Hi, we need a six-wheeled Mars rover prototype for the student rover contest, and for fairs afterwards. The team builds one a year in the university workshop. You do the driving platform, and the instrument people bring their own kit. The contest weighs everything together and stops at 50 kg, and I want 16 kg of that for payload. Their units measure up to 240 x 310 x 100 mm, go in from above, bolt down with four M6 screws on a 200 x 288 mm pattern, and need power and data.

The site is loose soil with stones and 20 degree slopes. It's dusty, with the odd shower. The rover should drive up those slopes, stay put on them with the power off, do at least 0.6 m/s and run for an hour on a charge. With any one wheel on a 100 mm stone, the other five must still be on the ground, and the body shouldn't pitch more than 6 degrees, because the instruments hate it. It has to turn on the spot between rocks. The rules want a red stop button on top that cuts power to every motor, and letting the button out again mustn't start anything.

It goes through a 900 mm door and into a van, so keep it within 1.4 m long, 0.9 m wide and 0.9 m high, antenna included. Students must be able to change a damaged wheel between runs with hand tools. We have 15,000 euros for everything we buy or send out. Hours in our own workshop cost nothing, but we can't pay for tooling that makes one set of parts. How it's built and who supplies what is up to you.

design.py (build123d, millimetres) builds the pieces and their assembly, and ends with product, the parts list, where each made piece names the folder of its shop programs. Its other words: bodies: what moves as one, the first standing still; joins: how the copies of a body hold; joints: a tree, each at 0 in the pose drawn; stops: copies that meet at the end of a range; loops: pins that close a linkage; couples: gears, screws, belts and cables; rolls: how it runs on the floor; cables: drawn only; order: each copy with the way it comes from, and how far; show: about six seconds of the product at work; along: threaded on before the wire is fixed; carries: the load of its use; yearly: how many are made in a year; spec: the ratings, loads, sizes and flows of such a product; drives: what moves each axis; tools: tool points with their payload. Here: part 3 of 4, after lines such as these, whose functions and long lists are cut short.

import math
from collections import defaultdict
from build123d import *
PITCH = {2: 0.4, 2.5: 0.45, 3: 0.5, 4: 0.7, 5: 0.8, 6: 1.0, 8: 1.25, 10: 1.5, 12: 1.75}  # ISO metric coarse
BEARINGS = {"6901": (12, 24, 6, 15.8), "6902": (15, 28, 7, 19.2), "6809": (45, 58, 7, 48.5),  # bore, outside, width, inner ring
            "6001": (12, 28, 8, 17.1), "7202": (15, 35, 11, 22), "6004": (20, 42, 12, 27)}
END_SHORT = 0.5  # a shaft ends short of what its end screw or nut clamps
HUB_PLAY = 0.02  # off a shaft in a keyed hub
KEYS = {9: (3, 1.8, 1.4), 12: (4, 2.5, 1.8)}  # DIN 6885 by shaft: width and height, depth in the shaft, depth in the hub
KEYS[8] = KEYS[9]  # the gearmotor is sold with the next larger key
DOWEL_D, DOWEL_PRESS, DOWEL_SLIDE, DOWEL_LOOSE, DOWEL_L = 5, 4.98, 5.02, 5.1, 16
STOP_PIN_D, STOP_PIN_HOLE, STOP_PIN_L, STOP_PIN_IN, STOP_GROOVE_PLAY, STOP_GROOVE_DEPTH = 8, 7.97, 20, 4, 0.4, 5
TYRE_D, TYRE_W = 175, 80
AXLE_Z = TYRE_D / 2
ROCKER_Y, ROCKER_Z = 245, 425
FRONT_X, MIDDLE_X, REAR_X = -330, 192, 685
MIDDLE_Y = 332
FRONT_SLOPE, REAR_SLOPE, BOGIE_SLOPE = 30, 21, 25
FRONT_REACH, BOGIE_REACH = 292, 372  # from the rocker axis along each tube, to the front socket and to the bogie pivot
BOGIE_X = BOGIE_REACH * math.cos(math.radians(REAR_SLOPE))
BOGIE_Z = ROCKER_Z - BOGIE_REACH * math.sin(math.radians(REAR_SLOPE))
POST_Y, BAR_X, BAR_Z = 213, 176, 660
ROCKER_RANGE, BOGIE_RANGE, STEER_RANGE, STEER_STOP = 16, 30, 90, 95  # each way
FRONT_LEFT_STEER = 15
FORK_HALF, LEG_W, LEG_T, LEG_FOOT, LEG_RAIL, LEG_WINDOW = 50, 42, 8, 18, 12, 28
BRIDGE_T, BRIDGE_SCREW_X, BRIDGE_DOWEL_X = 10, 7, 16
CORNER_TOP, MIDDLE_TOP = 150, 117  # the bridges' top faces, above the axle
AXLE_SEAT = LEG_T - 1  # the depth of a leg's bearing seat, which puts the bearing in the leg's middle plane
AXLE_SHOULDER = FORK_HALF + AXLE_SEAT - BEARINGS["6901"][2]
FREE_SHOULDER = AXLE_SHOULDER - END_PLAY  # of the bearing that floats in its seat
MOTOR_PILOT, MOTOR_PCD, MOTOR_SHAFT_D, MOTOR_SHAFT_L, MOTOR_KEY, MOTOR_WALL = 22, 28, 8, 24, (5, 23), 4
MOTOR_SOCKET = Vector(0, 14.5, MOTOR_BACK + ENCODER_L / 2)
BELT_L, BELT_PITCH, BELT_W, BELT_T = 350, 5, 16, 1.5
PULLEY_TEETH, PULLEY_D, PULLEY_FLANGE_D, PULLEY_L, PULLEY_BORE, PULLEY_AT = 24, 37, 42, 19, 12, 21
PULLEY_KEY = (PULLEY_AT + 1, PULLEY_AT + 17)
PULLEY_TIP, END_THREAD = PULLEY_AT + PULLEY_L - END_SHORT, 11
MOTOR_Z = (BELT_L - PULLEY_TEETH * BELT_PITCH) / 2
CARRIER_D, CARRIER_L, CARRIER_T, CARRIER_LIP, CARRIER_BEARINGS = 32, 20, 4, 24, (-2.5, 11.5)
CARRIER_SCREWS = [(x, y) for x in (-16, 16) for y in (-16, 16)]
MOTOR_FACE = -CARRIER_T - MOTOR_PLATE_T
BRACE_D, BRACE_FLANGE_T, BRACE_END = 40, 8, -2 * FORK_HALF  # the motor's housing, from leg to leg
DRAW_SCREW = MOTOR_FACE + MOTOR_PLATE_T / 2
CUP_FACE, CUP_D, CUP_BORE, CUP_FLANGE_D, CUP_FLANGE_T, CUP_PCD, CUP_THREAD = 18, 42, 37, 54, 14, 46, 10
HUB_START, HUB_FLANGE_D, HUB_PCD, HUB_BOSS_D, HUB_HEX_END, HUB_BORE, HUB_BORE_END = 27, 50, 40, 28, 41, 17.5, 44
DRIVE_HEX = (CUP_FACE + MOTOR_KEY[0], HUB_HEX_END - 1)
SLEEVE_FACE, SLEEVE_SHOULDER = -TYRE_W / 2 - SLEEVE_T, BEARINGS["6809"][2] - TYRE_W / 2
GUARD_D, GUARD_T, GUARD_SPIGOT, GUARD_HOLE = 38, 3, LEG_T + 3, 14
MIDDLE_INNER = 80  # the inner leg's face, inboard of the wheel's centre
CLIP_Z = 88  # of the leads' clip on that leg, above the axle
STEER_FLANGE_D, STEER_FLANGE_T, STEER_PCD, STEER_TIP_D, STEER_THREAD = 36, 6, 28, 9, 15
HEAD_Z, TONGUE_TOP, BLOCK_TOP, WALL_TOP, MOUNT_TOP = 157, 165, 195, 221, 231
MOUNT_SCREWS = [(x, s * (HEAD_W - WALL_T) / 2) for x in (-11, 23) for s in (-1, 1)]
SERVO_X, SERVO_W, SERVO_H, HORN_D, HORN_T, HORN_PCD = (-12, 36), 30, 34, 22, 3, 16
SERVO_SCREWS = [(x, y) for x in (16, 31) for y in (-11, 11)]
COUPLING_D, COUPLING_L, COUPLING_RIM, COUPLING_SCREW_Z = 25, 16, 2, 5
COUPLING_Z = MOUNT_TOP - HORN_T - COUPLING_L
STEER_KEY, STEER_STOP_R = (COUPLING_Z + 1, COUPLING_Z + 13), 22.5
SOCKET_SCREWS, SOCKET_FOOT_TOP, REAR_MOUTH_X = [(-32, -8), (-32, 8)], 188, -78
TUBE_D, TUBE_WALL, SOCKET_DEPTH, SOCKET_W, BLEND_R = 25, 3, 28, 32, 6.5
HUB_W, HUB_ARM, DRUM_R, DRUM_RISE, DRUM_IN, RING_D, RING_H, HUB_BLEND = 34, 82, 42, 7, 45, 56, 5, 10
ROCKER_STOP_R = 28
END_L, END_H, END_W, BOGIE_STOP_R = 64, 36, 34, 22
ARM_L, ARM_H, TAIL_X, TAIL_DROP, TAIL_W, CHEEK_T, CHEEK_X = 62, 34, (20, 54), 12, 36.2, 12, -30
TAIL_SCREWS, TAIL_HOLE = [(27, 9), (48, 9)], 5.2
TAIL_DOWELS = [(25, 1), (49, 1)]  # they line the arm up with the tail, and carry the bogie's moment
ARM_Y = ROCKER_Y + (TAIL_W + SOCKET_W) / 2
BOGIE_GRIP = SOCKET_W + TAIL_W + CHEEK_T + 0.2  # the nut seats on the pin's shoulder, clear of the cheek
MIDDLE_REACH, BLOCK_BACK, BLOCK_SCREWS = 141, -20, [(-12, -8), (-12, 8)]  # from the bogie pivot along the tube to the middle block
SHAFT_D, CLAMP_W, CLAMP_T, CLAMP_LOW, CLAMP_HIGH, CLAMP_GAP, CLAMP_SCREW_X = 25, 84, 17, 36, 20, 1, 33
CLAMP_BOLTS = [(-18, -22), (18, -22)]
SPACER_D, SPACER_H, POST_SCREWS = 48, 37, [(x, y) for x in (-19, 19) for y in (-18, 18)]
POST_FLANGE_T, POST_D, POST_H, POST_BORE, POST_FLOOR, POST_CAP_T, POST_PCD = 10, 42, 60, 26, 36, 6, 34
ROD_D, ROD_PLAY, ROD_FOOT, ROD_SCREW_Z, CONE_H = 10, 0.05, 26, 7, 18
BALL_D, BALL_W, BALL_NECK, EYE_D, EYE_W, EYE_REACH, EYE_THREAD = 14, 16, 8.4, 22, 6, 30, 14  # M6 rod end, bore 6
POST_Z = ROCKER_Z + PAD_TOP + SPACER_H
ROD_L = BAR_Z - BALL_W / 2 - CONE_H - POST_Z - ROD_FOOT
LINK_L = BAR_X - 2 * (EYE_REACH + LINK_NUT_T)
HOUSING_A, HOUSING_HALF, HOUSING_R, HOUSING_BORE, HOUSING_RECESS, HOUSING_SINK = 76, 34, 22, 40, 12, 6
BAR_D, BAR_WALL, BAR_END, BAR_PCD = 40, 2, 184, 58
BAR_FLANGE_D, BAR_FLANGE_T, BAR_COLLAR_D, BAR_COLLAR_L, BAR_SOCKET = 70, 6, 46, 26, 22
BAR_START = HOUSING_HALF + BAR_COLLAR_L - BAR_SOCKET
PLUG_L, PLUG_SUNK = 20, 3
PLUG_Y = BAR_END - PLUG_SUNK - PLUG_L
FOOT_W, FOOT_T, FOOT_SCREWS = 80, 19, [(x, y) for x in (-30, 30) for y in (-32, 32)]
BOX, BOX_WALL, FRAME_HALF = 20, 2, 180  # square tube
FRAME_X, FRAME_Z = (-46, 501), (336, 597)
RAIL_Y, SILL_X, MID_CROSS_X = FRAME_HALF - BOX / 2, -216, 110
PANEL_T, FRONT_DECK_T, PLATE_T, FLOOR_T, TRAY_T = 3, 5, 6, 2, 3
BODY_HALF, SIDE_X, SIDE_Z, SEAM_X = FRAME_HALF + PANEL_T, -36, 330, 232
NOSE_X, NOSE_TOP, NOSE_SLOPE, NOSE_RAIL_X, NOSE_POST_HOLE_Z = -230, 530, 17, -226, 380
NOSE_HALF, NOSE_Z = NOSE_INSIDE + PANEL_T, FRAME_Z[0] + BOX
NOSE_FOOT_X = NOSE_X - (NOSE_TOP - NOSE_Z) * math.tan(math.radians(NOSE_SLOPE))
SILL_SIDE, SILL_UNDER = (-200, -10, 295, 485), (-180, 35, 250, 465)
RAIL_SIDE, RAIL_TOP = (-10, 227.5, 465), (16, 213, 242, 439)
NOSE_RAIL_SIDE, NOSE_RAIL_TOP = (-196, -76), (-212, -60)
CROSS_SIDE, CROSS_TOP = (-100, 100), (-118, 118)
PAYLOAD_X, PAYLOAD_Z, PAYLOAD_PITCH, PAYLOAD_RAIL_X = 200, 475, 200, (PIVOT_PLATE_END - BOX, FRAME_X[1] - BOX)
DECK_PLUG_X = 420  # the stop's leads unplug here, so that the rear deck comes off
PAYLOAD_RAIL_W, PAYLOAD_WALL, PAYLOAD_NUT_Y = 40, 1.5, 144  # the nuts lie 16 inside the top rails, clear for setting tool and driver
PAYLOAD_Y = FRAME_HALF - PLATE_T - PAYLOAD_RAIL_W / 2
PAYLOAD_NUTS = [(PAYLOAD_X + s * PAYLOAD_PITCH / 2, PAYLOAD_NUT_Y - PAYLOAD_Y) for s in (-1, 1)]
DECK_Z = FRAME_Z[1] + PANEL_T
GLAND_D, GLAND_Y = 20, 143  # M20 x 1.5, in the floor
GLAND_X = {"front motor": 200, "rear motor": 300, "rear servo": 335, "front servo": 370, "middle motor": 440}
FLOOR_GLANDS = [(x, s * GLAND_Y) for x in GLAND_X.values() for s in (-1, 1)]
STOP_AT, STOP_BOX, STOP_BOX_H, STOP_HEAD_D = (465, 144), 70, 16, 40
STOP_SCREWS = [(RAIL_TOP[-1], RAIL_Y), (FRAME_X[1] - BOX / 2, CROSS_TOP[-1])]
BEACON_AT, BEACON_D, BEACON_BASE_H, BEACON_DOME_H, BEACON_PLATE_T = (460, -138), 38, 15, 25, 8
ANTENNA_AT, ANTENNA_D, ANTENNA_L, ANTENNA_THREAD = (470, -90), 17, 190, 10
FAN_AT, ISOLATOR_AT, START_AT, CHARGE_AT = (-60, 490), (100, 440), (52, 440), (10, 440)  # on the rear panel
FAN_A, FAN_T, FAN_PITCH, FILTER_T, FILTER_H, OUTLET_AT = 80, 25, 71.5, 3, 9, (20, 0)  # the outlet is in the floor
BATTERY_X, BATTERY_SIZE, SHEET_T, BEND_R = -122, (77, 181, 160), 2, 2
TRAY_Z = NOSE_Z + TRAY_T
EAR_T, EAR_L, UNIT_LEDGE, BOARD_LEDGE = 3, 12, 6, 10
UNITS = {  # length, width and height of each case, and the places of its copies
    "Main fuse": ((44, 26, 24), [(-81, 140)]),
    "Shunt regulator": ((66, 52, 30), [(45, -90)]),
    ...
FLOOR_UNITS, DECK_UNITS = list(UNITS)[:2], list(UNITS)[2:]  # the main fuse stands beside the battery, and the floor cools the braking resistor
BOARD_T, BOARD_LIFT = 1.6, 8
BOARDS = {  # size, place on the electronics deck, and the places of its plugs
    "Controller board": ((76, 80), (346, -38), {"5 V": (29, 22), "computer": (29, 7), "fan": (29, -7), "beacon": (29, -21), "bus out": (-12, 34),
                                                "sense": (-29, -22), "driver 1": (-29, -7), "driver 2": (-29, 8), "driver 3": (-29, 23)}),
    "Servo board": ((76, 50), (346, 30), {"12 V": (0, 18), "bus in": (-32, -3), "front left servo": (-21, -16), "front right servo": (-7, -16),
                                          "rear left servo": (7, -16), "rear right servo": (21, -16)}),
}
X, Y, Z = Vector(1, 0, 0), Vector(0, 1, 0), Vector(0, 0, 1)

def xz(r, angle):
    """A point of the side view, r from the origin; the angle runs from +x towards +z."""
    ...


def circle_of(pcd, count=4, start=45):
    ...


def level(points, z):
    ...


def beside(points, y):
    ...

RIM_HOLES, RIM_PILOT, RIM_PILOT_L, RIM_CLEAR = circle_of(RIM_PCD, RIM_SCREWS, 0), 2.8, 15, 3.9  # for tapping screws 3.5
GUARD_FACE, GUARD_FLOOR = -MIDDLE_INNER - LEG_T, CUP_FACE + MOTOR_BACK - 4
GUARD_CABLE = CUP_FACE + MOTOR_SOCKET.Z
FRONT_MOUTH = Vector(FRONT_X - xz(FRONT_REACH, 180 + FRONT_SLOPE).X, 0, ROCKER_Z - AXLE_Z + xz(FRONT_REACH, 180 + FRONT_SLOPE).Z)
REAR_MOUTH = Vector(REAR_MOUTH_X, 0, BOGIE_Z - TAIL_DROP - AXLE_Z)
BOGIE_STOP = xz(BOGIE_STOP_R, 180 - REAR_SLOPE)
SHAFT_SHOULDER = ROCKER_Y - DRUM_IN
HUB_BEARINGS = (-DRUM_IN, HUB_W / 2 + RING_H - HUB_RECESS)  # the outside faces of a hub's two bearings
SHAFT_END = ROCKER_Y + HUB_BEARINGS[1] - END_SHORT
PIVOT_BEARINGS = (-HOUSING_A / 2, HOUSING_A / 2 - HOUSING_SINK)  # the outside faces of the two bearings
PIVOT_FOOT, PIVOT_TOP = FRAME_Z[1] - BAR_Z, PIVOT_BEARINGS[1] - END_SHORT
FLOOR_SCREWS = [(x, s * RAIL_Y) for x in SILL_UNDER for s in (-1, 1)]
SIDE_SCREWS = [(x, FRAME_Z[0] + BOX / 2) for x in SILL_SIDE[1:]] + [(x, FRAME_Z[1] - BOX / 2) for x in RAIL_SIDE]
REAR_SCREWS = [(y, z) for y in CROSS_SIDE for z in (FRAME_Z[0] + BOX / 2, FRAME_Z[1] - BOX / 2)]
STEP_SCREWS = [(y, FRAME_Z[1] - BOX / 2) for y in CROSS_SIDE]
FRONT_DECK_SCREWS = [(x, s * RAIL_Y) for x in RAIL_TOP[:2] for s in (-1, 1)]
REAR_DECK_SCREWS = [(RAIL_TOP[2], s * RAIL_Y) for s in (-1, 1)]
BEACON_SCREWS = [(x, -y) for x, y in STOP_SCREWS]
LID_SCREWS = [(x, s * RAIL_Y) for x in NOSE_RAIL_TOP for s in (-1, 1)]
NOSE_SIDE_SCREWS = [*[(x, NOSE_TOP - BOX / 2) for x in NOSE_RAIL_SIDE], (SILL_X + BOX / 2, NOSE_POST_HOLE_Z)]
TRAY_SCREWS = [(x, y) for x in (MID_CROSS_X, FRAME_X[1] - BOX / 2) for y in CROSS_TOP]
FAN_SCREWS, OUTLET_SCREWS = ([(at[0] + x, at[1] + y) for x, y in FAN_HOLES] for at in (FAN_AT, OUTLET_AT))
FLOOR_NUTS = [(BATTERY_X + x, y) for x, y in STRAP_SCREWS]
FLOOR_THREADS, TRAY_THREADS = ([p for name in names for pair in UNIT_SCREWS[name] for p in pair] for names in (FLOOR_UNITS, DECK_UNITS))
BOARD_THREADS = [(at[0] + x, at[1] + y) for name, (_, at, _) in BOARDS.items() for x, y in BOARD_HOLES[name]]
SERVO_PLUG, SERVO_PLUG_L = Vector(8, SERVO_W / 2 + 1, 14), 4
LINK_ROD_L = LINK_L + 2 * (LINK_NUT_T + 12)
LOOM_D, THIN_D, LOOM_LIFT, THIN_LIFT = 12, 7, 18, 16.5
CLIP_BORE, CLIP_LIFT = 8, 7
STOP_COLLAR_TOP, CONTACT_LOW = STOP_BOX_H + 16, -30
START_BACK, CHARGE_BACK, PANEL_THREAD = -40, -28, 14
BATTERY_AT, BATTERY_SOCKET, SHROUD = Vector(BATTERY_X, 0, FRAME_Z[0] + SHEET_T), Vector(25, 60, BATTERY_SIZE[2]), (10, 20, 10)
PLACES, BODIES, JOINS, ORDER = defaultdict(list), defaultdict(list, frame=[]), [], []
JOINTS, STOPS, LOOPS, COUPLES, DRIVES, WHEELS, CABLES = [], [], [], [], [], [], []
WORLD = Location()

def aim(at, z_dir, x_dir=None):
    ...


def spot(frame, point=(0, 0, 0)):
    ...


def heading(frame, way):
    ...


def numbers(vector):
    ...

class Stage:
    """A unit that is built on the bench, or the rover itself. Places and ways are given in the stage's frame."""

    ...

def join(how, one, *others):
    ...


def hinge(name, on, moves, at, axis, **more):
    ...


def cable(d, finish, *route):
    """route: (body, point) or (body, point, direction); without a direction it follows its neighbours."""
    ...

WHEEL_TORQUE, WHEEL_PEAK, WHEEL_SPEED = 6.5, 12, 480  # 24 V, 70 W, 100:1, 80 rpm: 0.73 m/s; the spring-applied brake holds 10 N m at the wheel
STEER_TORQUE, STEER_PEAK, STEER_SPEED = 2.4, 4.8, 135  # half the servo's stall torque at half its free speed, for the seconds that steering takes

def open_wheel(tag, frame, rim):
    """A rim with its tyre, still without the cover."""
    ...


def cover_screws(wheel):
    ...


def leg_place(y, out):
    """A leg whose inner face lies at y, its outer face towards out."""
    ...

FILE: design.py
def leg_dowels(stage, bridge, ends, top):
    for y, out in zip(ends, (-Y, Y)):
        places = [aim(Vector(s * BRIDGE_DOWEL_X, y, top - BRIDGE_T / 2) + out * LEG_T, -out) for s in (-1, 1)]
        join("press", bridge, *stage.step([stage.copy("Dowel 5x16", place) for place in places], out, DOWEL_L))


def leg_screws(stage, y, top, out):
    stage.screws("Button screw M5x16", [Vector(s * BRIDGE_SCREW_X, y, top - BRIDGE_T / 2) + out * LEG_T for s in (-1, 1)], out)


def axle_bearing(wheel, shaft, shoulder, out, fork_body):
    """Presses a bearing on to a wheel's journal; its outer ring will slide into the leg."""
    join("press", shaft, wheel.rings("6901", aim(out * shoulder, out), out, wheel.body, fork_body)[1])


def motor_carrier(tag, frame):
    """A corner's gearmotor, keyed into the pulley shaft."""
    fork_body, motor_body = f"{tag} fork", f"{tag} motor shaft"
    spindle = Stage(f"{tag} pulley shaft", motor_body, frame)
    shaft = spindle.put("Pulley shaft")
    for z, way in zip(CARRIER_BEARINGS, (-Z, Z)):
        join("press", shaft, spindle.rings("6902", Pos(0, 0, z), way, motor_body, fork_body)[1])
    spindle.steps[-1]["travel"] = PULLEY_TIP
    drive = Stage(f"{tag} motor", fork_body, frame)
    drive.put("Motor housing")
    motor = drive.step([drive.copy("Gearmotor", Pos(0, 0, MOTOR_FACE)), drive.copy("Gearmotor shaft", Pos(0, 0, MOTOR_FACE), motor_body)], -Z, 120)
    drive.screws("Button screw M3x10", level(circle_of(MOTOR_PCD), MOTOR_FACE + MOTOR_WALL), Z)
    carrier = Stage(f"{tag} carrier", fork_body, frame)
    carrier.put("Carrier")
    carrier.fit(spindle, -Z, 50)
    carrier.fit(drive, -Z, 25)
    return carrier, shaft, motor


def corner(tag, side, front, carrier, steer):
    """One corner: wheel, fork, belt drive and steering head. The belt lies on the fork's -y side."""
    head = Pos(FRONT_X if front else REAR_X, side * ROCKER_Y, AXLE_Z) * Rot(0, 0, 180 * front)
    spindle = head * Rot(0, 0, steer)
    frame = spindle * Rot(0, 0, 180 * (side > 0))
    fork_body, wheel_body, motor_body = f"{tag} fork", f"{tag} wheel", f"{tag} motor shaft"
    fork = Stage(f"{tag} corner", fork_body, frame)
    bridge = fork.put("Corner bridge", Pos(0, 0, CORNER_TOP))
    leg_dowels(fork, bridge, (-FORK_HALF, FORK_HALF), CORNER_TOP)
    fork.frame = spindle
    shaft = fork.put("Steering shaft", WORLD, Z, 10)
    fork.screws("Cap screw M4x16", level(circle_of(STEER_PCD), CORNER_TOP - BRIDGE_T), -Z)
    join("press", fork.put("Steering stop pin", Pos(0, STEER_STOP_R, HEAD_Z + STOP_PIN_IN - STOP_PIN_L), Z, 20), bridge)
    fork.frame = frame

    at_axle, at_motor = (aim((0, -FORK_HALF, z), -Y, X) for z in (0, MOTOR_Z))
    leg = Stage(f"{tag} drive leg", fork_body, frame)
    leg.put("Drive leg", leg_place(-FORK_HALF, -Y))
    unit, pulley_shaft, motor = motor_carrier(tag, frame * at_motor)
    leg.fit(unit, Y, 45)
    leg.screws("Button screw M4x20", [spot(at_motor, p) for p in level(CARRIER_SCREWS, LEG_T)], -Y)
    fork.fit(leg, -Y, 145)
    leg_screws(fork, -FORK_HALF, CORNER_TOP, -Y)

    wheel = open_wheel(tag, frame * aim((0, 0, 0), Y if front else -Y, X), "Rim")
    axle = wheel.put("Axle", Rot(180 * front, 0, 0), Z, 140)
    wheel.put("Rim cover", WORLD, Z, 75)
    cover_screws(wheel)
    wheel.frame = frame
    axle_bearing(wheel, axle, AXLE_SHOULDER, -Y, fork_body)
    wheel.steps[-1]["travel"] = PULLEY_TIP + 5
    axle_bearing(wheel, axle, FREE_SHOULDER, Y, fork_body)
    fork.fit(wheel, Y, 180)
    fork.put("Idle leg", leg_place(FORK_HALF, Y), Y, 40)
    leg_screws(fork, FORK_HALF, CORNER_TOP, Y)
    fork.screws("Button screw M4x16", [spot(at_motor, p) for p in level(CARRIER_SCREWS, BRACE_END - LEG_T)], Y)

    # The belt goes on slack, with the carrier at the foot of its slots. The draw screw then lifts carrier and housing until each span
    # pulls 315 N (plucked, it sounds 330 Hz), and the housing's four screws in each leg are tightened.
    fork.put("Pulley spacer", at_axle * Pos(0, 0, AXLE_SEAT), -Y, 40, wheel_body)
    fork.key("Key 4x4x16", axle, at_axle, PULLEY_BORE, PULLEY_KEY, wheel_body)
    fork.key("Key 4x4x16", pulley_shaft, at_motor, PULLEY_BORE, PULLEY_KEY, motor_body)
    wheel_pulley = fork.put("Pulley", at_axle * Pos(0, 0, PULLEY_AT), -Y, 25, wheel_body)
    belt = fork.put("Belt", at_axle * Pos(0, 0, PULLEY_AT + (PULLEY_L - BELT_W) / 2), -Y, 25)
    motor_pulley = fork.put("Pulley", at_motor * Pos(0, 0, PULLEY_AT + PULLEY_L) * Rot(180, 0, 0), -Y, 25, motor_body)
    for place, body in ((at_axle, wheel_body), (at_motor, motor_body)):
        fork.put("Thick washer 5", place * Pos(0, 0, PULLEY_AT + PULLEY_L), -Y, 10, body)
        fork.screws("Button screw M5x12", [spot(place, Z * (PULLEY_AT + PULLEY_L + 2))], -Y, body)
    fork.screws("Cap screw M3x20", [(0, -FORK_HALF - DRAW_SCREW, CORNER_TOP)], Z)

    fixed = Stage(f"{tag} housing", carrier, head)
    housing = fixed.put("Steering housing")
    for z, inward in ((HEAD_Z, Z), (BLOCK_TOP, -Z)):
        fixed.bearing("7202", Z * z, inward, housing, fork_body)
    fork.fit(fixed, Z, 80)
    fork.frame = spindle
    for piece, lift in (("Support ring 12", 0), ("Thin nut M12", 2), ("Thin nut M12", 8)):
        fork.put(piece, Pos(0, 0, BLOCK_TOP + lift), Z, 40)
    fork.key("Key 3x3x12", shaft, WORLD, STEER_TIP_D, STEER_KEY)
    fork.steps[-1]["travel"] = 40

    drive = Stage(f"{tag} servo", carrier, head)
    drive.put("Servo mount")
    servo = drive.step([drive.copy("Servo", Pos(0, 0, MOUNT_TOP)), drive.copy("Servo horn", Pos(0, 0, MOUNT_TOP) * Rot(0, 0, steer), fork_body),
                        drive.copy("Servo plug", aim((SERVO_PLUG.X, side * SERVO_PLUG.Y, MOUNT_TOP + SERVO_PLUG.Z), Y * side, X))], Z, 10)[:2]
    drive.screws("Cap screw M2.5x16", level(SERVO_SCREWS, WALL_TOP), -Z)
    drive.frame = spindle
    drive.put("Coupling", Pos(0, 0, COUPLING_Z), -Z, 15, fork_body)
    drive.screws("Cap screw M2x18", level(circle_of(HORN_PCD), COUPLING_Z), -Z, fork_body)
    fork.fit(drive, Z, 25)
    width, sunk, _ = KEYS[STEER_TIP_D]
    fork.screws("Set screw M4x6", [(STEER_TIP_D / 2 - sunk + width + 6, 0, COUPLING_Z + COUPLING_SCREW_Z)], X)  # on the key
    fork.frame = head
    fork.screws("Cap screw M3x16", level(MOUNT_SCREWS, MOUNT_TOP), Z, carrier)

    across = heading(frame, Y) * side * (1 if front else -1)
    hinge(f"{tag} steering", carrier, fork_body, head.position, Z, range=[-STEER_RANGE - steer, STEER_RANGE - steer])
    hinge(wheel_body, fork_body, wheel_body, head.position, across)
    hinge(f"{tag} motor", fork_body, motor_body, spot(frame, Z * MOTOR_Z), across)
    COUPLES.append({"follows": f"{tag} motor", "drive": wheel_body, "between": [motor_pulley, wheel_pulley], "belt": belt})
    DRIVES.append({"joint": f"{tag} steering", "by": servo, "rated": STEER_TORQUE, "peak": STEER_PEAK, "speed": STEER_SPEED})
    DRIVES.append({"joint": wheel_body, "by": motor, "rated": WHEEL_TORQUE, "peak": WHEEL_PEAK, "speed": WHEEL_SPEED, "brake": True})
    return fork, head, frame

def middle_wheel(bogie, tag, side):
    """Hangs the middle fork and its wheel under the bogie's middle block. +y of the fork is inboard.
    The wheel runs on two bearings of its own, one on each side of the tyre, and the gearmotor gives only torque."""
    keep, frame = bogie.frame, Pos(MIDDLE_X, side * MIDDLE_Y, AXLE_Z) * Rot(0, 0, 180 * (side > 0))
    axis, body = frame * aim((0, 0, 0), -Y, X), f"{tag} wheel"
    top = Stage(f"{tag} bridge", bogie.body, frame)
    leg_dowels(top, top.put("Middle bridge", Pos(0, 0, MIDDLE_TOP)), (-FORK_HALF, MIDDLE_INNER), MIDDLE_TOP)
    bogie.frame = frame
    bogie.fit(top, -Z, 20)
    bogie.screws("Cap screw M5x20", [(-side * x, MIDDLE_Y - ARM_Y + y, MIDDLE_TOP - BRIDGE_T) for x, y in BLOCK_SCREWS], -Z)

    drive = Stage(f"{tag} drive", bogie.body, axis)
    drive.put("Motor cup")
    motor = drive.step([drive.copy("Gearmotor", Pos(0, 0, CUP_FACE)), drive.copy("Gearmotor shaft", Pos(0, 0, CUP_FACE), body)], -Z, 130)
    drive.screws("Button screw M3x10", level(circle_of(MOTOR_PCD), CUP_FACE + MOTOR_WALL), Z)
    drive.put("Drive hexagon", WORLD, Z, 25, body)
    drive.screws("Set screw M3x4", [(0, (MOTOR_SHAFT_D - HUB_PLAY) / 2 + 4, sum(DRIVE_HEX) / 2)], Y, body)
    leg = drive.put("Middle inner leg", axis.inverse() * frame * leg_place(MIDDLE_INNER, Y), -Z, 30)
    join("glue", drive.put("Cable clip", aim((0, CLIP_Z, GUARD_FACE), -Z, Y), -Z, 15), leg)
    drive.put("Motor guard", WORLD, -Z, 35)
    drive.screws("Button screw M4x20", level(circle_of(CUP_PCD), GUARD_FACE - GUARD_T), -Z)
    bogie.fit(drive, Y, 140)
    leg_screws(bogie, MIDDLE_INNER, MIDDLE_TOP, Y)

    wheel = open_wheel(tag, axis, "Middle rim")
    seat = Stage(f"{tag} sleeve", body, axis)
    seat.bearing("6809", -Z * TYRE_W / 2, Z, seat.put("Bearing sleeve"), bogie.body)
    wheel.fit(seat, -Z, 20)
    wheel.screws("Tapping screw 3.5x16", level(RIM_HOLES, SLEEVE_FACE), -Z)
    cover = Stage(f"{tag} cover", body, axis)
    cover.put("Middle rim cover")
    hub = cover.put("Middle hub", WORLD, -Z, 30)
    cover.screws("Button screw M4x12", level(circle_of(HUB_PCD), TYRE_W / 2), Z)
    axle_bearing(cover, hub, FREE_SHOULDER, Z, bogie.body)
    wheel.fit(cover, Z, 20)
    cover_screws(wheel)
    bogie.fit(wheel, -Y, 110)
    bogie.put("Middle outer leg", leg_place(-FORK_HALF, -Y), -Y, 15)
    leg_screws(bogie, -FORK_HALF, MIDDLE_TOP, -Y)
    bogie.frame = keep
    hinge(body, bogie.body, body, frame.position, Y)
    DRIVES.append({"joint": body, "by": motor, "rated": WHEEL_TORQUE, "peak": WHEEL_PEAK, "speed": WHEEL_SPEED, "brake": True})


FRONT_OUT, FRONT_UP = xz(1, 180 + FRONT_SLOPE), xz(1, 90 + FRONT_SLOPE)
REAR_OUT, REAR_UP = xz(1, -REAR_SLOPE), xz(1, 90 - REAR_SLOPE)
TIES = {"front": 132, "lower front": 162, "far front": 258, "rocker": 186, "rear": 150, "far rear": 228}  # along each tube from its pivot
FRONT_TIES, REAR_TIES = ("front", "lower front", "far front"), ("rear", "far rear")
TIE_PLACES = {**{tie: aim(FRONT_OUT * TIES[tie], FRONT_UP, FRONT_OUT) for tie in FRONT_TIES},
              "rocker": aim(REAR_OUT * TIES["rocker"], REAR_UP, REAR_OUT), **{tie: Pos(TIES[tie], 0, -TAIL_DROP) for tie in REAR_TIES}}
PLUG_PLACES = {True: aim(FRONT_MOUTH + xz(SOCKET_W / 2, 90 - FRONT_SLOPE) + xz(15, -FRONT_SLOPE), xz(1, 90 - FRONT_SLOPE), xz(1, -FRONT_SLOPE)),
               False: Pos(REAR_MOUTH + Vector(20, 0, SOCKET_W / 2))}


def suspension(rover, name, side, stop_pin):
    """One side: rocker, bogie, three wheels and the post."""
    rocker_body, bogie_body, out = f"{name} rocker", f"{name} bogie", Y * side
    pivot, knee = Pos(0, side * ROCKER_Y, ROCKER_Z), Pos(BOGIE_X, side * ROCKER_Y, BOGIE_Z)
    # Both pivots swing freely, and it is the ground under the wheels that sets them
    hinge(rocker_body, "frame", rocker_body, pivot.position, Y, range=[-ROCKER_RANGE, ROCKER_RANGE], holds_by="load")
    hinge(bogie_body, rocker_body, bogie_body, knee.position, Y, range=[-BOGIE_RANGE, BOGIE_RANGE], holds_by="load")
    rocker, bogie = Stage(rocker_body, rocker_body, pivot), Stage(bogie_body, bogie_body, knee)
    hub = rocker.put(f"{name.capitalize()} hub")
    rocker.bearing("6004", out * HUB_BEARINGS[0], out, hub, "frame")
    rocker.put("Rocker spacer", aim(out * (HUB_BEARINGS[0] + BEARINGS["6004"][2]), out), out, 60, "frame")
    rocker.bearing("6004", out * HUB_BEARINGS[1], -out, hub, "frame")
    front_tube = rocker.tube("Front tube", FRONT_OUT * HUB_ARM, FRONT_OUT, hub, FRONT_UP)
    rocker_tube = rocker.tube("Rocker tube", REAR_OUT * HUB_ARM, REAR_OUT, hub, REAR_UP)
    end = rocker.tube_end("Rocker end", aim(REAR_OUT * BOGIE_REACH, REAR_UP, REAR_OUT), rocker_tube, REAR_OUT * (BOGIE_REACH - END_L), REAR_OUT, REAR_UP)
    for s in (-1, 1):
        rocker.bearing("6001", REAR_OUT * BOGIE_REACH + Y * s * END_W / 2, -Y * s, end, bogie_body)

    tail = bogie.put("Bogie tail")
    for way in (-Y, Y):
        places = [aim(p + way * DOWEL_L / 2, -way) for p in beside(TAIL_DOWELS, way.Y * TAIL_W / 2)]
        join("press", tail, *bogie.step([bogie.copy("Dowel 5x16", place) for place in places], way, DOWEL_L))
    rear_tube = bogie.tube("Rear tube", Vector(TAIL_X[1], 0, -TAIL_DROP), X, tail, Z)
    heads = {}
    for stage, front, piece, tube, mouth, way, up in ((rocker, True, "Front socket", front_tube, FRONT_MOUTH, FRONT_OUT, FRONT_UP), (bogie, False, "Rear socket", rear_tube, REAR_MOUTH, X, Z)):
        tag = f"{'front' if front else 'rear'} {name}"
        unit, head, fork = corner(tag, side, front, stage.body, FRONT_LEFT_STEER if front and side < 0 else 0)
        local = stage.frame.inverse() * head
        socket = stage.tube_end(piece, local, tube, spot(local, mouth), way, up)
        stage.fit(unit, X * (-1 if front else 1), 50)
        stage.screws("Cap screw M5x30", [spot(local, p) for p in level(SOCKET_SCREWS, SOCKET_FOOT_TOP)], Z)
        join("glue", stage.put("Wheel plug", local * PLUG_PLACES[front], up, 15), socket)
        heads[front] = tag, stage.body, head, fork

    way, up, y = xz(1, 180 + BOGIE_SLOPE), xz(1, 90 + BOGIE_SLOPE), out * (ARM_Y - ROCKER_Y)
    fore = Stage(f"{name} bogie arm", bogie_body, knee)
    middle_tube = fore.tube("Middle tube", y + way * ARM_L, way, fore.put("Bogie arm", Pos(y)), up)
    fore.tube_end("Middle block", Pos(Vector(MIDDLE_X - BOGIE_X, 0, AXLE_Z - BOGIE_Z) + y), middle_tube, y + way * MIDDLE_REACH, way, out)
    middle_wheel(fore, f"middle {name}", side)
    # The pivot pin goes into the arm first, and then carries the shims, the rocker's end and the cheek; the screws are driven last.
    fore.put("Bogie pin", aim(out * (TAIL_W / 2 + SOCKET_W), out), out, 100)
    fore.put("Shim ring", aim(out * END_W / 2, out), -out, 70)

    rocker.frame, rocker.body = knee, bogie_body
    rocker.fit(fore, out, 70)
    rocker.fit(bogie, -out, 50)
    rocker.put("Shim ring", aim(-out * END_W / 2, -out), -out, 35)
    inner = Stage(f"{name} cheek", bogie_body, knee)
    cheek = inner.put("Bogie cheek", Pos(-out * (TAIL_W + CHEEK_T) / 2))
    join("press", bogie_pin := inner.put("Bogie stop pin", aim(BOGIE_STOP - out * (END_W / 2 - STOP_PIN_IN), -out), out, 20), cheek)
    rocker.fit(inner, -out, 35)
    rocker.screws("Cap screw M5x80", beside(TAIL_SCREWS, side * (TAIL_W / 2 + SOCKET_W)), out)
    rocker.put("Thick washer 8", aim(out * (TAIL_W / 2 + SOCKET_W - BOGIE_GRIP), -out), -out, 20)
    rocker.put("Lock nut M8", aim(out * (TAIL_W / 2 + SOCKET_W - BOGIE_GRIP - 4), -out), -out, 20)
    for tie in REAR_TIES:
        join("tie", rocker.tied("Loom tie", TIE_PLACES[tie], "tied"), rear_tube)

    rocker.frame, rocker.body = pivot, rocker_body
    for piece, tie in zip(("White loom tie", "Loom tie", "Loom tie"), FRONT_TIES):
        join("tie", rocker.tied(piece, TIE_PLACES[tie], "tied"), front_tube)
    join("tie", rocker.tied("Cable tie", TIE_PLACES["rocker"], "tied"), rocker_tube)
    rocker.frame = Pos(0, side * POST_Y, POST_Z)
    rocker.put("Post spacer", Pos(0, 0, -SPACER_H), Z, 20)
    post = Stage(f"{name} post", rocker_body, rocker.frame)
    post.put("Post cylinder")
    post.put("Post rod", Pos(0, 0, ROD_FOOT), Z, 40)
    post.screws("Cap screw M6x30", [Z * ROD_SCREW_Z], -Z)
    post.put("Post cap", Pos(0, 0, POST_H), Z, 75)
    post.screws("Cap screw M3x10", level(circle_of(POST_PCD, start=-20), POST_H + POST_CAP_T - 3), Z)
    rocker.fit(post, Z, 20)
    rocker.screws("Cap screw M4x55", level(POST_SCREWS, POST_FLANGE_T), Z)
    rocker.put("Post cone", Pos(0, 0, ROD_FOOT + ROD_L), Z, 10)

    rover.fit(rocker, out, 90)  # it slides on by hand; the end screw clamps both inner rings and their spacer
    rover.put("Large washer 8", aim((0, side * (SHAFT_END + END_SHORT), ROCKER_Z), out), out, 15)
    rover.screws("Button screw M8x16", [(0, side * (SHAFT_END + END_SHORT + 2), ROCKER_Z)], out)
    for s in (-1, 1):
        STOPS.append({"joint": rocker_body, "at": s * ROCKER_RANGE, "between": [hub, stop_pin]})
        STOPS.append({"joint": bogie_body, "at": s * BOGIE_RANGE, "between": [bogie_pin, end]})
    return heads


PAYLOAD_PLUG, DECK_PLUG = (aim((x, PAYLOAD_Y - PAYLOAD_RAIL_W / 2, PAYLOAD_Z - BOX / 2), -Y, Z) for x in (PAYLOAD_X, DECK_PLUG_X))


def weld_frame(rover):
    """TIG-welded in a jig, on the faces that no panel lies on; then the rivet nuts are set."""
    low, high, nose = FRAME_Z[0] + BOX / 2, FRAME_Z[1] - BOX / 2, NOSE_TOP - BOX / 2
    front, rear, tip = FRAME_X[0] + BOX / 2, FRAME_X[1] - BOX / 2, SILL_X + BOX / 2
    rows = []  # tube, points on its axis, the wall that takes a nut there

    def cross(x, z, *walls):
        tube = rover.put("Cross tube", Pos(x, 0, z) * Rot(0, 0, -90 if x > 0 else 90), Z, 30)
        rows.extend((tube, [(x, y, z) for y in (CROSS_TOP if wall == Z else CROSS_SIDE)], wall) for wall in walls)
        return tube

    def along(piece, ends, s, z, wall, in_side, in_wall, way):
        """A lengthwise tube, its drilled walls outward and towards wall; on one side it lies end for end."""
        forward = s * wall.Z
        tube = rover.put(piece, aim((sum(ends) * (forward < 0), s * RAIL_Y, z), wall, X * forward), way, 30)
        rows.extend((tube, [(x, s * RAIL_Y, z) for x in xs], out) for xs, out in ((in_side, Y * s), (in_wall, wall)))
        return tube

    sills = [along("Sill", (SILL_X, FRAME_X[1]), s, low, -Z, SILL_SIDE[1:], SILL_UNDER, Y) for s in (-1, 1)]
    for x, *walls in ((tip,), (MID_CROSS_X, Z), (rear, Z, X)):
        join("weld", cross(x, low, *walls), *sills)
    rails, nose_rails, bearers = [], [], []
    for s, sill in zip((-1, 1), sills):
        posts = [rover.put(piece, aim((x, s * RAIL_Y, 0), Y * s, Z), Z, 30) for piece, x in (("Upright", front), ("Upright", rear), ("Nose post", tip))]
        rows.append((posts[2], [(tip, s * RAIL_Y, NOSE_POST_HOLE_Z)], Y * s))
        bearers.append(rover.put("Payload rail", aim((0, s * PAYLOAD_Y, PAYLOAD_Z - BOX / 2), Z * s, X), Z, 130))
        rails.append(along("Top rail", FRAME_X, s, high, Z, RAIL_SIDE, RAIL_TOP, Z))
        nose_rails.append(along("Nose rail", (NOSE_RAIL_X, FRAME_X[0]), s, nose, Z, NOSE_RAIL_SIDE, NOSE_RAIL_TOP, Z))
        plate = rover.put("Pivot plate", aim((0, FRAME_HALF if s > 0 else PLATE_T - FRAME_HALF, 0), -Y, X), Y * s, 30)
        join("weld", sill, *posts, plate)
        join("weld", rails[-1], *posts[:2], plate)
        join("weld", nose_rails[-1], posts[0], posts[2])
        join("weld", plate, posts[0])
        join("weld", bearers[-1], plate, posts[1])
    for x, *walls in ((front, -X), (rear, Z, X)):
        join("weld", cross(x, high, *walls), *rails)
    join("weld", cross(tip + BOX / 2, nose), *nose_rails)
    join("weld", rover.put("Cross plate", Pos(BAR_X, 0, FRAME_Z[1] - PLATE_T), Z, 30), *rails)
    for tube, points, out in rows:
        join("crimp", tube, *rover.step([rover.copy("Rivet nut", aim(Vector(p) + out * BOX / 2, out)) for p in points], out, 14))
        if out == Z and points[0][0] == MID_CROSS_X:
            rover.from_above()
    for s, bearer in zip((-1, 1), bearers):
        join("crimp", bearer, *rover.step([rover.copy("Payload nut", Pos(x, s * PAYLOAD_NUT_Y, PAYLOAD_Z)) for x, _ in PAYLOAD_NUTS], Z, 150))
    join("glue", rover.put("Payload plug", PAYLOAD_PLUG, -Y, 10), bearers[1])
    rover.from_above([40, 0, 0])
    join("glue", rover.put("Deck plug", DECK_PLUG, -Y, 10), bearers[1])
    rover.from_above()


def gland(stage, at, out, wall):
    stage.put("Gland", aim(at, out), out, 15)
    stage.put("Gland nut", aim(Vector(at) - out * wall, -out), -out, 12)


def air_filter(stage, at, out):
    stage.step([stage.copy(piece, aim(at, out, X)) for piece in ("Filter frame", "Filter mat")], out, 15)


def fit_inside(rover):
    pan = Stage("floor", "frame", Pos(0, 0, FRAME_Z[0] - FLOOR_T))
    floor = pan.put("Floor")
    for points, z, out in ((FLOOR_NUTS, 0, -Z), (OUTLET_SCREWS, FLOOR_T, Z)):
        join("press", floor, *pan.step([pan.copy("Clinch nut", aim(p, out)) for p in level(points, z)], out, 10))
    air_filter(pan, (*OUTLET_AT, 0), -Z)
    pan.screws("Button screw M4x10", level(OUTLET_SCREWS, -FILTER_T), -Z)
    pan.step([pan.copy(name, Pos(*UNITS[name][1][0], FLOOR_T)) for name in FLOOR_UNITS], Z, 20)
    pan.screws("Button screw M3x6", level(FLOOR_THREADS, FLOOR_T + EAR_T), Z)
    for at in level(FLOOR_GLANDS, 0):
        gland(pan, at, -Z, FLOOR_T)
    rover.fit(pan, -Z, 35)
    rover.screws("Button screw M4x12", level(FLOOR_SCREWS, FRAME_Z[0] - FLOOR_T), -Z)
    rover.put("Battery tray", Pos(BATTERY_X, 0, FRAME_Z[0]), Z, 220)
    battery = rover.put("Battery", Pos(BATTERY_AT), Z, 220)
    strap = Stage("battery strap", "frame", Pos(BATTERY_AT))
    join("glue", strap.put("Battery strap"), strap.put("Battery pad", Pos(0, 0, BATTERY_SIZE[2]), -Z, 20))  # self-adhesive foam, squeezed by 30 %
    rover.fit(strap, Z, 220)
    rover.screws("Button screw M4x10", level(FLOOR_NUTS, FRAME_Z[0] + 2 * SHEET_T), Z)
    join("press", rover.put("Battery plug", Pos(BATTERY_AT + BATTERY_SOCKET), Z, 40), battery)
    deck = Stage("electronics", "frame", Pos(0, 0, TRAY_Z))
    deck.put("Electronics deck", Pos(0, 0, -TRAY_T))
    for name in DECK_UNITS:
        deck.step([deck.copy(name, Pos(*p)) for p in UNITS[name][1]], Z, 20)
    deck.screws("Button screw M3x6", level(TRAY_THREADS, EAR_T), Z)
    deck.step([deck.copy("Board pillar", Pos(*p)) for p in BOARD_THREADS], Z, 10)
    deck.step([deck.copy(name, Pos(*at, BOARD_LIFT)) for name, (_, at, _) in BOARDS.items()], Z, 20)
    deck.screws("Button screw M3x6", level(BOARD_THREADS, BOARD_LIFT + BOARD_T), Z)
    ORDER.append({"group": deck.name, "steps": deck.steps})
    rover.steps.append({"put": ["@" + deck.name], "path": [[0, 0, 10], [420, 0, 0]]})
    rover.screws("Button screw M4x12", level(TRAY_SCREWS[:2], TRAY_Z), Z)
    rover.from_above()
    rover.screws("Button screw M4x12", level(TRAY_SCREWS[2:], TRAY_Z), Z)


def fit_rocker_shaft(rover):
    bases, pins = [], []
    places = [Pos(0, s * FRAME_HALF, ROCKER_Z) * Rot(0, 0, 180 * (s > 0)) for s in (-1, 1)]
    for rover.frame in places:
        bases.append(rover.put("Clamp base", WORLD, -Y, 20))
        rover.screws("Cap screw M6x20", beside(CLAMP_BOLTS, PLATE_T), Y)
        rover.from_above()
        pins.append(rover.put("Stop pin", aim((0, FRAME_HALF - SHAFT_SHOULDER - STOP_PIN_IN, -ROCKER_STOP_R), Y), -Y, 20))
        join("press", pins[-1], bases[-1])
    shaft = rover.put("Rocker shaft", aim((0, FRAME_HALF, 0), Y), -Y, 480)
    for rover.frame, base in zip(places, bases):
        join("clamp", shaft, base, rover.put("Clamp cap", WORLD, Z, 20))
        rover.screws("Cap screw M6x25", [(s * CLAMP_SCREW_X, -CLAMP_T / 2, CLAMP_HIGH - 6) for s in (-1, 1)], Z)
    rover.frame = WORLD
    return pins


def fit_panels(rover):
    """The panel screws are tightened to 0.6 N m, which the acrylic bears."""
    on_side = lambda s, half=BODY_HALF: aim((0, half if s > 0 else PANEL_T - half, 0), -Y, X)
    for s in (-1, 1):
        rover.put("Side panel", on_side(s), Y * s, 100)
        rover.screws("Panel screw M4x12", beside(SIDE_SCREWS, s * BODY_HALF), Y * s)
    back = Stage("rear panel", "frame", aim((FRAME_X[1], 0, 0), X, Y))
    back.put("Rear panel")
    back.put("Fan", Pos(*FAN_AT) * Rot(180, 0, 0), -Z, 20)
    air_filter(back, (*FAN_AT, PANEL_T), Z)  # the fan blows in, so that air leaks outward through the seams
    back.screws("Tapping screw 4.2x16", level(FAN_SCREWS, PANEL_T + FILTER_T), Z)
    back.put("Isolator", Pos(*ISOLATOR_AT), -Z, 35)
    back.put("Panel nut", Pos(*ISOLATOR_AT, PANEL_T), Z, 30)
    for piece, at in (("Start button", START_AT), ("Charge socket", CHARGE_AT)):
        back.put(piece, Pos(*at, PANEL_T), Z, 45)
        back.put("Panel nut", aim((*at, 0), -Z, X), -Z, 45)
    rover.fit(back, X, 70)
    rover.screws("Panel screw M4x12", [(FRAME_X[1] + PANEL_T, y, z) for y, z in REAR_SCREWS], X)

    hood = Stage("nose", "frame")
    left = hood.put("Nose side", on_side(-1, NOSE_HALF))
    across = [hood.put("Nose front", aim((NOSE_FOOT_X, 0, NOSE_Z), xz(1, -NOSE_SLOPE), Y), Y, 20), hood.put("Nose chin", Pos(0, 0, NOSE_Z), X, 20)]
    for side in (left, hood.put("Nose side", on_side(1, NOSE_HALF), Y, 20)):
        join("glue", side, *across)  # solvent cement
    rover.fit(hood, -X, 200)
    for s in (-1, 1):  # washers of 1 to 3 mm are picked to fill the gap that the welded frame leaves
        for at in beside(NOSE_SIDE_SCREWS[::-1], s * FRAME_HALF):
            rover.put("Nose shim", aim(at, Y * s), Z, NOSE_TOP + 10 - at.Z)
        rover.screws("Panel screw M4x16", beside(NOSE_SIDE_SCREWS, s * NOSE_HALF), Y * s)
    rover.put("Step panel", aim((FRAME_X[0] - PANEL_T, 0, 0), X, Y), -X, 20)
    rover.screws("Panel screw M4x12", [(FRAME_X[0] - PANEL_T, y, z) for y, z in STEP_SCREWS], -X)
    rover.put("Nose lid", Pos(0, 0, NOSE_TOP), Z, 20)
    rover.screws("Panel screw M4x12", level(LID_SCREWS, NOSE_TOP + PANEL_T), Z)

    deck, top = Stage("rear deck", "frame", Pos(0, 0, DECK_Z)), BEACON_PLATE_T
    deck.put("Rear deck", Pos(0, 0, -PANEL_T))
    deck.put("Beacon plate", WORLD, Z, 10)
    deck.step([deck.copy("Beacon base", Pos(*BEACON_AT, top)), deck.copy("Beacon dome", Pos(*BEACON_AT, top + BEACON_BASE_H))], Z, 30)
    deck.put("Panel nut", aim((*BEACON_AT, -PANEL_T), -Z), -Z, 20)
    deck.put("Antenna", Pos(*ANTENNA_AT, top), Z, 30)
    deck.put("Antenna nut", aim((*ANTENNA_AT, -PANEL_T), -Z), -Z, 20)
    rover.fit(deck, Z, 30)
    rover.step([rover.copy(piece, Pos(*STOP_AT, DECK_Z)) for piece in ("Stop box", "Stop switch", "Stop mushroom")], Z, 40)
    rover.screws("Button screw M4x25", level(STOP_SCREWS, DECK_Z + STOP_BOX_H - 2), Z)
    rover.screws("Button screw M4x20", level(BEACON_SCREWS, DECK_Z + top), Z)
    rover.screws("Panel screw M4x12", level(REAR_DECK_SCREWS, DECK_Z), Z)
    rover.put("Front deck", Pos(0, 0, FRAME_Z[1]), Z, 20)
    rover.screws("Panel screw M4x12", level(FRONT_DECK_SCREWS, FRAME_Z[1] + FRONT_DECK_T), Z)


def fit_differential(rover):
    centre = rover.frame = Pos(BAR_X, 0, BAR_Z)
    pivot = Stage("differential pivot", "frame", centre)
    join("press", pivot.put("Differential foot", Pos(0, 0, PIVOT_FOOT)), pivot.put("Differential shaft", WORLD, -Z, 100))
    rover.fit(pivot, Z, 20)
    rover.screws("Button screw M5x25", level(FOOT_SCREWS, PIVOT_FOOT + FOOT_T), Z)
    bar = Stage("differential bar", "bar", centre)
    housing = bar.put("Differential housing")
    bar.bearing("6001", Z * PIVOT_BEARINGS[0], Z, housing, "frame")
    bar.put("Differential spacer", Pos(0, 0, PIVOT_BEARINGS[0] + BEARINGS["6001"][2]), Z, 75, "frame")
    bar.bearing("6001", Z * PIVOT_BEARINGS[1], -Z, housing, "frame")
    for out in (-Y, Y):
        flange = bar.put("Bar flange", aim(out * HOUSING_HALF, out, Z), out, 15)
        bar.screws("Cap screw M4x16", [p + out * (HOUSING_HALF + BAR_FLANGE_T) for p in beside(circle_of(BAR_PCD), 0)], out)
        tube = bar.put("Bar tube", aim(out * BAR_START, Z, out), out, 30)
        bar.pin(out * (BAR_START + BAR_SOCKET / 2), Z, flange, 45)
        plug = bar.put("Bar plug", aim(out * PLUG_Y, out, Z), out, 30)
        bar.pin(out * (PLUG_Y + PLUG_L / 2), Z, plug, 40)
        join("glue", tube, flange, plug)
    rover.fit(bar, Z, 80)
    rover.put("Washer 8", Pos(0, 0, PIVOT_BEARINGS[1]), Z, 15)
    rover.screws("Button screw M8x12", [Z * (PIVOT_BEARINGS[1] + 1.6)], Z)
    hinge("differential", "frame", "bar", centre.position, Z)  # it has no stop of its own: the links hold it to 18 degrees each way
    for name, side in (("left", -1), ("right", 1)):
        body, carrier, out = f"{name} link", f"{name} rocker", Y * side
        rover.frame = Pos(0, side * POST_Y, BAR_Z)
        link = Stage(body, body, rover.frame)
        link.put("Link frame", Pos(BAR_X / 2, 0, 0))
        link.put("Link rod", aim(X * (BAR_X + LINK_ROD_L) / 2, X), X, 135)
        for place, way, owner in ((WORLD, -X, carrier), (aim(X * BAR_X, out, -X), X, "bar")):
            link.put("Thin nut M6", aim(X * BAR_X / 2 + way * LINK_L / 2, way), way, 20)
            link.step([link.copy("Rod end", place), link.copy("Rod end ball", place, owner)], way, 16)
        rover.fit(link, Z, 40)
        rover.screws("Cap screw M6x45", [Z * BALL_W / 2], Z, carrier)
        rover.screws("Cap screw M6x30", [X * BAR_X + out * BALL_W / 2], out, "bar")
        JOINTS.append({"name": body, "type": "ball", "on": carrier, "moves": body, "at": [0, side * POST_Y, BAR_Z], "axis": [1, 0, 0], "range": {"tilt": [-22, 22], "lean": [-22, 22], "turn": [-5, 5]}})
        LOOPS.append({"between": [body, "bar"], "type": "ball", "at": [BAR_X, side * POST_Y, BAR_Z], "axis": [0, 1, 0]})
    rover.frame = WORLD


ROVER = Stage("rover", "frame")
weld_frame(ROVER)
fit_inside(ROVER)
ROCKER_PINS = fit_rocker_shaft(ROVER)
fit_panels(ROVER)
HEADS = {side: suspension(ROVER, name, side, pin) for name, side, pin in zip(("left", "right"), (-1, 1), ROCKER_PINS)}
fit_differential(ROVER)


# ================================================================ cables
RED, BLACK, SLEEVE, SIGNAL = "#c8281e plastic", "black plastic", "#2a2a2c plastic", "grey plastic"
MOTOR_LEADS = [(3, RED, (1.85, 1.55)), (3, BLACK, (1.85, -1.55)), (4.5, BLACK, (-1.6, 0))]  # across, finish and place in the bundle


def terminal(name, row, y=0, copy=0):
    """A point on a unit's front (-1) or rear (+1) row of terminals."""
    (long, _, high), places = UNITS[name]
    return Vector(places[copy][0] + row * (long - 12) / 2, places[copy][1] + y, (TRAY_Z if name in DECK_UNITS else FRAME_Z[0]) + high)


def plug(name):
    """A plug or terminal block on one of the boards."""
    at, plugs = next((at, plugs) for _, at, plugs in BOARDS.values() if name in plugs)
    return Vector(at[0] + plugs[name][0], at[1] + plugs[name][1], TRAY_Z + BOARD_LIFT + BOARD_T + 10 * name.endswith(" V"))


def arch(a, b, d, over):
    """Up from a, across at the height over, and down to b."""
    run = Vector(b.X - a.X, b.Y - a.Y, 0)
    way, r = run.normalized(), min(max(4 * d, 14), run.length / 2)
    ends = [Vector(p.X, p.Y, over) for p in (a, b)]
    rise, fall = ([("frame", end - Z * r, Z * s)] * (over - r > p.Z + 2) for p, end, s in ((a, ends[0], 1), (b, ends[1], -1)))
    across = [("frame", ends[0] + way * r, way)] + [("frame", ends[1] - way * r, way)] * (run.length > 2 * r + 2)
    return [("frame", a, Z), *rise, *across, *fall, ("frame", b, -Z)]


def wire(d, finish, a, b, over):
    cable(d, finish, *arch(a, b, d, over))


def pair(d, a, b, over):
    for finish, s in ((RED, 1), (BLACK, -1)):
        wire(d, finish, a + Y * s * 2.5, b + Y * s * 2.5, over + s * d / 2)


def motor_leads(across, *route):
    """Two single leads of 1.5 mm2 for a wheel motor and a cable of 6 x 0.14 mm2 for its brake and encoder, side by side along a route of (body, point, direction)."""
    sections, last = [], Vector(route[0][2]).normalized()
    for body, point, way in route:
        way = Vector(way).normalized()
        across, last = across - (last + way) * across.dot(way) / (1 + last.dot(way)), way  # it follows each bend without a twist
        sections.append((body, aim(point, way, across), way))
    for d, finish, place in MOTOR_LEADS:
        cable(d, finish, *[(body, spot(section, place), way) for body, section, way in sections])


def to_rear_panel(d, finish, start, at, back, shift):
    """From a terminal to one of the two studs of a device on the rear panel."""
    stud = Vector(FRAME_X[1] + back, at[0] + shift, at[1])
    cable(d, finish, ("frame", start, Z), ("frame", stud - X * 110, X), ("frame", stud, X))

def wire_body():  # below the payload rails
    plus, minus = (BATTERY_AT + BATTERY_SOCKET + Vector(s * 3.5, SHROUD[1] / 2 + 2, SHROUD[2] + 4) for s in (-1, 1))
    fuse_in, fuse_out, bar = terminal("Main fuse", -1), terminal("Main fuse", 1), terminal("Fuse block", 1, 34)
    cable(4.3, RED, ("frame", plus, Y), ("frame", (fuse_in.X, fuse_in.Y - 4, 450), -Z), ("frame", fuse_in, -Z))
    cable(4.3, BLACK, ("frame", minus, Y), ("frame", (-80, 122, 455), -Z), ("frame", (-30, 116, 400), X), ("frame", (200, 116, 400), X),
          ("frame", (bar.X, 60, 426), -Y), ("frame", bar + Vector(0, 18, 41), -Y), ("frame", bar, -Z))
    stud = Vector(FRAME_X[1] - 42, ISOLATOR_AT[0] + 12, ISOLATOR_AT[1])
    cable(4.3, RED, ("frame", fuse_out, Z), ("frame", (-30, 122, 400), X), ("frame", (330, 122, 400), X), ("frame", stud - X * 30, X), ("frame", stud, X))
    to_rear_panel(4.3, RED, terminal("Contactor", 1, 12), ISOLATOR_AT, -42, -12)
    to_rear_panel(3, RED, terminal("Charge fuse", 1), ISOLATOR_AT, -42, 12)
    to_rear_panel(3, RED, terminal("Charge fuse", -1), CHARGE_AT, PANEL_T + CHARGE_BACK, 4)
    to_rear_panel(3, BLACK, terminal("Fuse block", 1, 26), CHARGE_AT, PANEL_T + CHARGE_BACK, -4)
    wire(4.3, RED, terminal("Contactor", -1, 12), terminal("Fuse block", -1, 34), 430)
    for copy, y, over in ((0, -22, 405), (1, 0, 412), (2, 18, 440)):
        pair(3, terminal("Fuse block", -1, y), terminal("Motor driver", 1, 0, copy), over)
        wire(2.5, SIGNAL, plug(f"driver {copy + 1}"), terminal("Motor driver", -1, 0, copy), 448 + 4 * copy)
    pair(3, terminal("Fuse block", -1, -11), terminal("Shunt regulator", 1), 436)
    pair(3, terminal("Fuse block", 1, 18), terminal("Servo converter", -1), 424)
    pair(3, terminal("Servo converter", 1), plug("12 V"), 408)
    wire(2.5, SIGNAL, plug("bus out"), plug("bus in"), 392)

    wire(4.3, RED, terminal("Contactor", 1, 4), terminal("Control fuses", -1), 436)
    wire(2.5, RED, terminal("Control fuses", 1, -12), terminal("Logic converter", -1, 4), 444)
    wire(2.5, BLACK, terminal("Fuse block", 1, -30), terminal("Logic converter", -1, -4), 402)
    held, coil = terminal("Contactor", 1, -4), terminal("Contactor", 1, -12)  # the two ends of the holding contact
    for low, s in ((terminal("Control fuses", 1, 12), -1), (held, 1)):
        under, over = (spot(DECK_PLUG, (x, s * 3, 6.5)) for x in (-9, 9))
        contact = Vector(STOP_AT[0] + s * 3, STOP_AT[1], DECK_Z + CONTACT_LOW)
        cable(2, RED, ("frame", low, Z), ("frame", (340, 70 - 4 * s, 446), (1, 0.7, 0)), ("frame", under + Vector(0, -14, -18), Y), ("frame", under, Z))
        cable(2, RED, ("frame", over, Z), ("frame", over + Vector(0, -50, 50), -Y), ("frame", (442, 30 - 3 * s, 515), X), ("frame", contact + Vector(0, -50, -50), Y), ("frame", contact, Z))
    brakes = [terminal("Motor driver", 1, 10, copy) for copy in range(3)]
    wire(2, RED, coil, brakes[1], 421)
    for end, over in ((brakes[0], 398), (brakes[2], 396)):
        cable(2, RED, ("frame", brakes[1], Z), ("frame", (brakes[1].X - 14, (brakes[1].Y + end.Y) / 2, over), Y * (end.Y - brakes[1].Y)), ("frame", end, -Z))
    for low, s in ((held, 1), (coil, -1)):
        to_rear_panel(2, RED, low, START_AT, PANEL_T + START_BACK, s * 5)
    wire(2, BLACK, terminal("Contactor", -1, -12), terminal("Fuse block", 1, 6), 425)
    for start, finish, s in ((terminal("Control fuses", 1), RED, 1), (coil, SIGNAL, 0), (terminal("Fuse block", 1, -8), BLACK, -1)):
        wire(2, finish, start, plug("sense") + Y * s * 2.5, 428 + 3 * s)

    pair(2.5, terminal("Logic converter", 1, 9), terminal("Computer", -1, -30), 416)
    pair(2, terminal("Logic converter", 1, -6), terminal("Radio", -1, -14), 397)
    pair(2, terminal("Logic converter", 1, 2), plug("5 V"), 406)
    wire(2.5, SIGNAL, terminal("Computer", -1), plug("computer"), 404)
    wire(3, SIGNAL, terminal("Computer", 1, -10), terminal("Radio", 1, 16), 412)
    wire(3, SIGNAL, terminal("Computer", 1, -30), terminal("Navigation unit", 1), 403)
    for start, d, finish, s in ((terminal("Fuse block", -1, 26), 5, BLACK, -1), (terminal("Computer", -1, 30), 4, SIGNAL, 1)):
        end = spot(PAYLOAD_PLUG, Z * 6.5) + Vector(13, 0, s * 3)
        way = Vector(end.X + 50 - start.X, end.Y - start.Y, 0).normalized()
        cable(d, finish, ("frame", start, Z), ("frame", Vector(start.X, start.Y, end.Z) + way * 40, way), ("frame", end + X * 15, -X), ("frame", end, -X))
    for start, at, bow in ((terminal("Radio", 1, -16), ANTENNA_AT, (440, 0, 485)), (plug("beacon"), BEACON_AT, (365, 0, 490))):  # slack, to lift the deck and unplug them
        cable(3, BLACK, ("frame", start, Z), ("frame", bow, Z), ("frame", (*at, DECK_Z + BEACON_PLATE_T - 22), Z))
    cable(2.5, BLACK, ("frame", plug("fan"), Z), ("frame", (FRAME_X[1] - FAN_T, FAN_AT[0] + 30, FAN_AT[1] - 30), X))


def wire_side(name, side):
    rocker, bogie, out = f"{name} rocker", f"{name} bogie", Y * side
    at = lambda x, y, z: Vector(x, side * y, z)
    pivot, knee = Pos(0, side * ROCKER_Y, ROCKER_Z), Pos(BOGIE_X, side * ROCKER_Y, BOGIE_Z)
    tie = lambda frame, tube, across, lift: spot(frame * TIE_PLACES[tube], Z * lift) + out * across
    driver = 1 + side

    def down_gland(start, gland, d, over):
        """From a terminal through a gland in the floor."""
        x = GLAND_X[gland]
        return [*arch(start, at(x, GLAND_Y, FRAME_Z[0] + 7), d, over), ("frame", at(x, GLAND_Y, FRAME_Z[0] - FLOOR_T - 19), -Z)]

    def at_plug(front, across):
        _, body, head, _ = HEADS[side][front]
        place = head * PLUG_PLACES[front]
        return body, spot(place, (-9, 0, 6.6)) + out * across, heading(place, X)

    # Every cable leaves the floor downward, and hangs in a loop that gives the slack for rocker and bogie.
    cable(LOOM_D, SLEEVE, *down_gland(terminal("Motor driver", -1, side * 14, driver), "front motor", LOOM_D, 420), ("frame", at(160, 172, 256), at(-4, 3, 0)), ("frame", at(120, 202, 315), Z),
          (rocker, at(92, 236, 426), at(-5, 5, 4)), (rocker, at(15, 277, 451), -X), (rocker, at(-45, 271, 442)),
          *[(rocker, tie(pivot, place, -4, LOOM_LIFT + 0.5), FRONT_OUT) for place in FRONT_TIES], at_plug(True, -5))
    cable(THIN_D, BLACK, *down_gland(plug(f"front {name} servo"), "front servo", THIN_D, 432), ("frame", at(325, 175, 208), at(-10, 3, 0)), (rocker, at(272, 208, 328), at(-4, 3, 6)),
          (rocker, tie(pivot, "rocker", 0, THIN_LIFT), -REAR_OUT), (rocker, at(105, 261, 406)), (rocker, at(10, 274, 400), -X), (rocker, at(-70, 266, 410)),
          *[(rocker, tie(pivot, place, 6, LOOM_LIFT - 1), FRONT_OUT) for place in FRONT_TIES], at_plug(True, 6))
    socket, clip = at(MIDDLE_X, MIDDLE_Y + GUARD_CABLE, AXLE_Z + MOTOR_SOCKET.Y), at(MIDDLE_X, MIDDLE_Y + GUARD_FACE - CLIP_LIFT, AXLE_Z + CLIP_Z)
    motor_leads(out, *down_gland(terminal("Motor driver", 1, side * 22, driver), "middle motor", 4.5, 449), ("frame", at(420, 100, 215), at(-4, -3, -2)), ("frame", at(345, 105, 195), at(-4, 3, 0)),
                (bogie, clip + at(40, -20, 45), at(-2, 1, 0)), (bogie, clip + Z * 5, -Z), (bogie, clip - Z * 5, -Z), (bogie, socket + Z * 12, -Z), (bogie, socket, -Z))
    for gland, start, over, z, across in (("rear motor", terminal("Motor driver", 1, side * 20, 1), 434, 253, 6.1), ("rear servo", plug(f"rear {name} servo"), 420, 268, -6.1)):
        x = GLAND_X[gland]
        cable(LOOM_D, SLEEVE, *down_gland(start, gland, LOOM_D, over), ("frame", at(x - 6, 84, z), -out), ("frame", at(x + 36, 42, z), X), ("frame", at(x + 78, 84, z), out),
              ("frame", at(x + 80, 165, z + 6), (0.3, side, 0.3)), (bogie, tie(knee, "rear", across, LOOM_LIFT) + at(-48 - across / 2, -15, 5), at(3, 2, 0.5)),
              *[(bogie, tie(knee, place, across, LOOM_LIFT), X) for place in REAR_TIES], at_plug(False, across))

    for front, (tag, body, head, fork) in HEADS[side].items():
        place, hand = head * PLUG_PLACES[front], -side  # the motor's tail lies on this hand of the head
        cable(3, BLACK, (body, spot(place, (0, -hand * 13, 7)), heading(head, -Y * hand)), (body, spot(head, (-22, -hand * 48, MOUNT_TOP + 2)), heading(head, (1, 0, 0.5))),
              (body, spot(head, (SERVO_PLUG.X, -hand * (SERVO_PLUG.Y + SERVO_PLUG_L), MOUNT_TOP + SERVO_PLUG.Z)), heading(head, Y * hand)))
        tail = Vector(0, -FORK_HALF - MOTOR_FACE - MOTOR_SOCKET.Z, MOTOR_Z + MOTOR_SOCKET.Y)  # the loop down to it gives the slack for the steering
        motor_leads(heading(place, -X), (body, spot(place, (0, hand * 13, 7)), heading(head, Y * hand)), (body, spot(head, (-48, hand * 118, 218)), heading(head, (0.3, hand, -0.3))),
                    (f"{tag} fork", spot(fork, tail + Vector(0, 30, 24)), heading(fork, -Y)), (f"{tag} fork", spot(fork, tail), -Z))


wire_body()
wire_side("left", -1)
wire_side("right", 1)


# ================================================================ the product
def copies(name, piece):
    return [place * piece for place in PLACES[name]]


def made(folder, material, finish):
    return {"folder": folder, "material": material, "finish": finish}


def bought(name, finish, material, grams, **more):
    return {"bought": name, "finish": finish, "material": material, "grams": grams, **more}


def female(d, points, depth, pitch=None):
    return [{"male": False, "d": d, "pitch": pitch or PITCH[d], "from": numbers(Vector(p)), "to": numbers(Vector(p) + depth)} for p in points]


def male(d, pitch, z0, z1):
    return [{"male": True, "d": d, "pitch": pitch, "from": [0, 0, z0], "to": [0, 0, z1]}]


ALU, TUBE, SHEET, STEEL = "aluminium 6061-T6", "aluminium 6063-T6", "aluminium 5052-H32", "stainless steel 303"
STRONG_ALU, SHAFT_STEEL = "aluminium 7075-T6", "alloy steel 42CrMo4"  # the steel bar comes quenched and tempered, and is zinc-plated last
PLAIN_STEEL = "free-cutting steel 11SMnPb30"
METAL, BRIGHT, PANEL = "aluminium", "stainless steel", "#3b393c plastic"
TYRE = "knobby tyre 175 x 80 with foam insert"
GEARMOTOR = "geared DC motor 24 V 70 W, 100:1, 6.5 N m at 80 rpm, shaft 8 with key 3 x 3 x 18, with encoder and spring-applied brake 0.1 N m 3 W"
SERVO = "smart servo 12 V 2.7 A, 353:1, 4.8 N m, with absolute encoder and its plug"
ROD_END = "rod end M6 female with a high-misalignment ball, bore 6, 24 degrees of tilt"
STOP_BUTTON = "emergency stop button 24 V 6 A, normally closed, in its box"
BEACON = "amber beacon lamp 5 V 1 W"
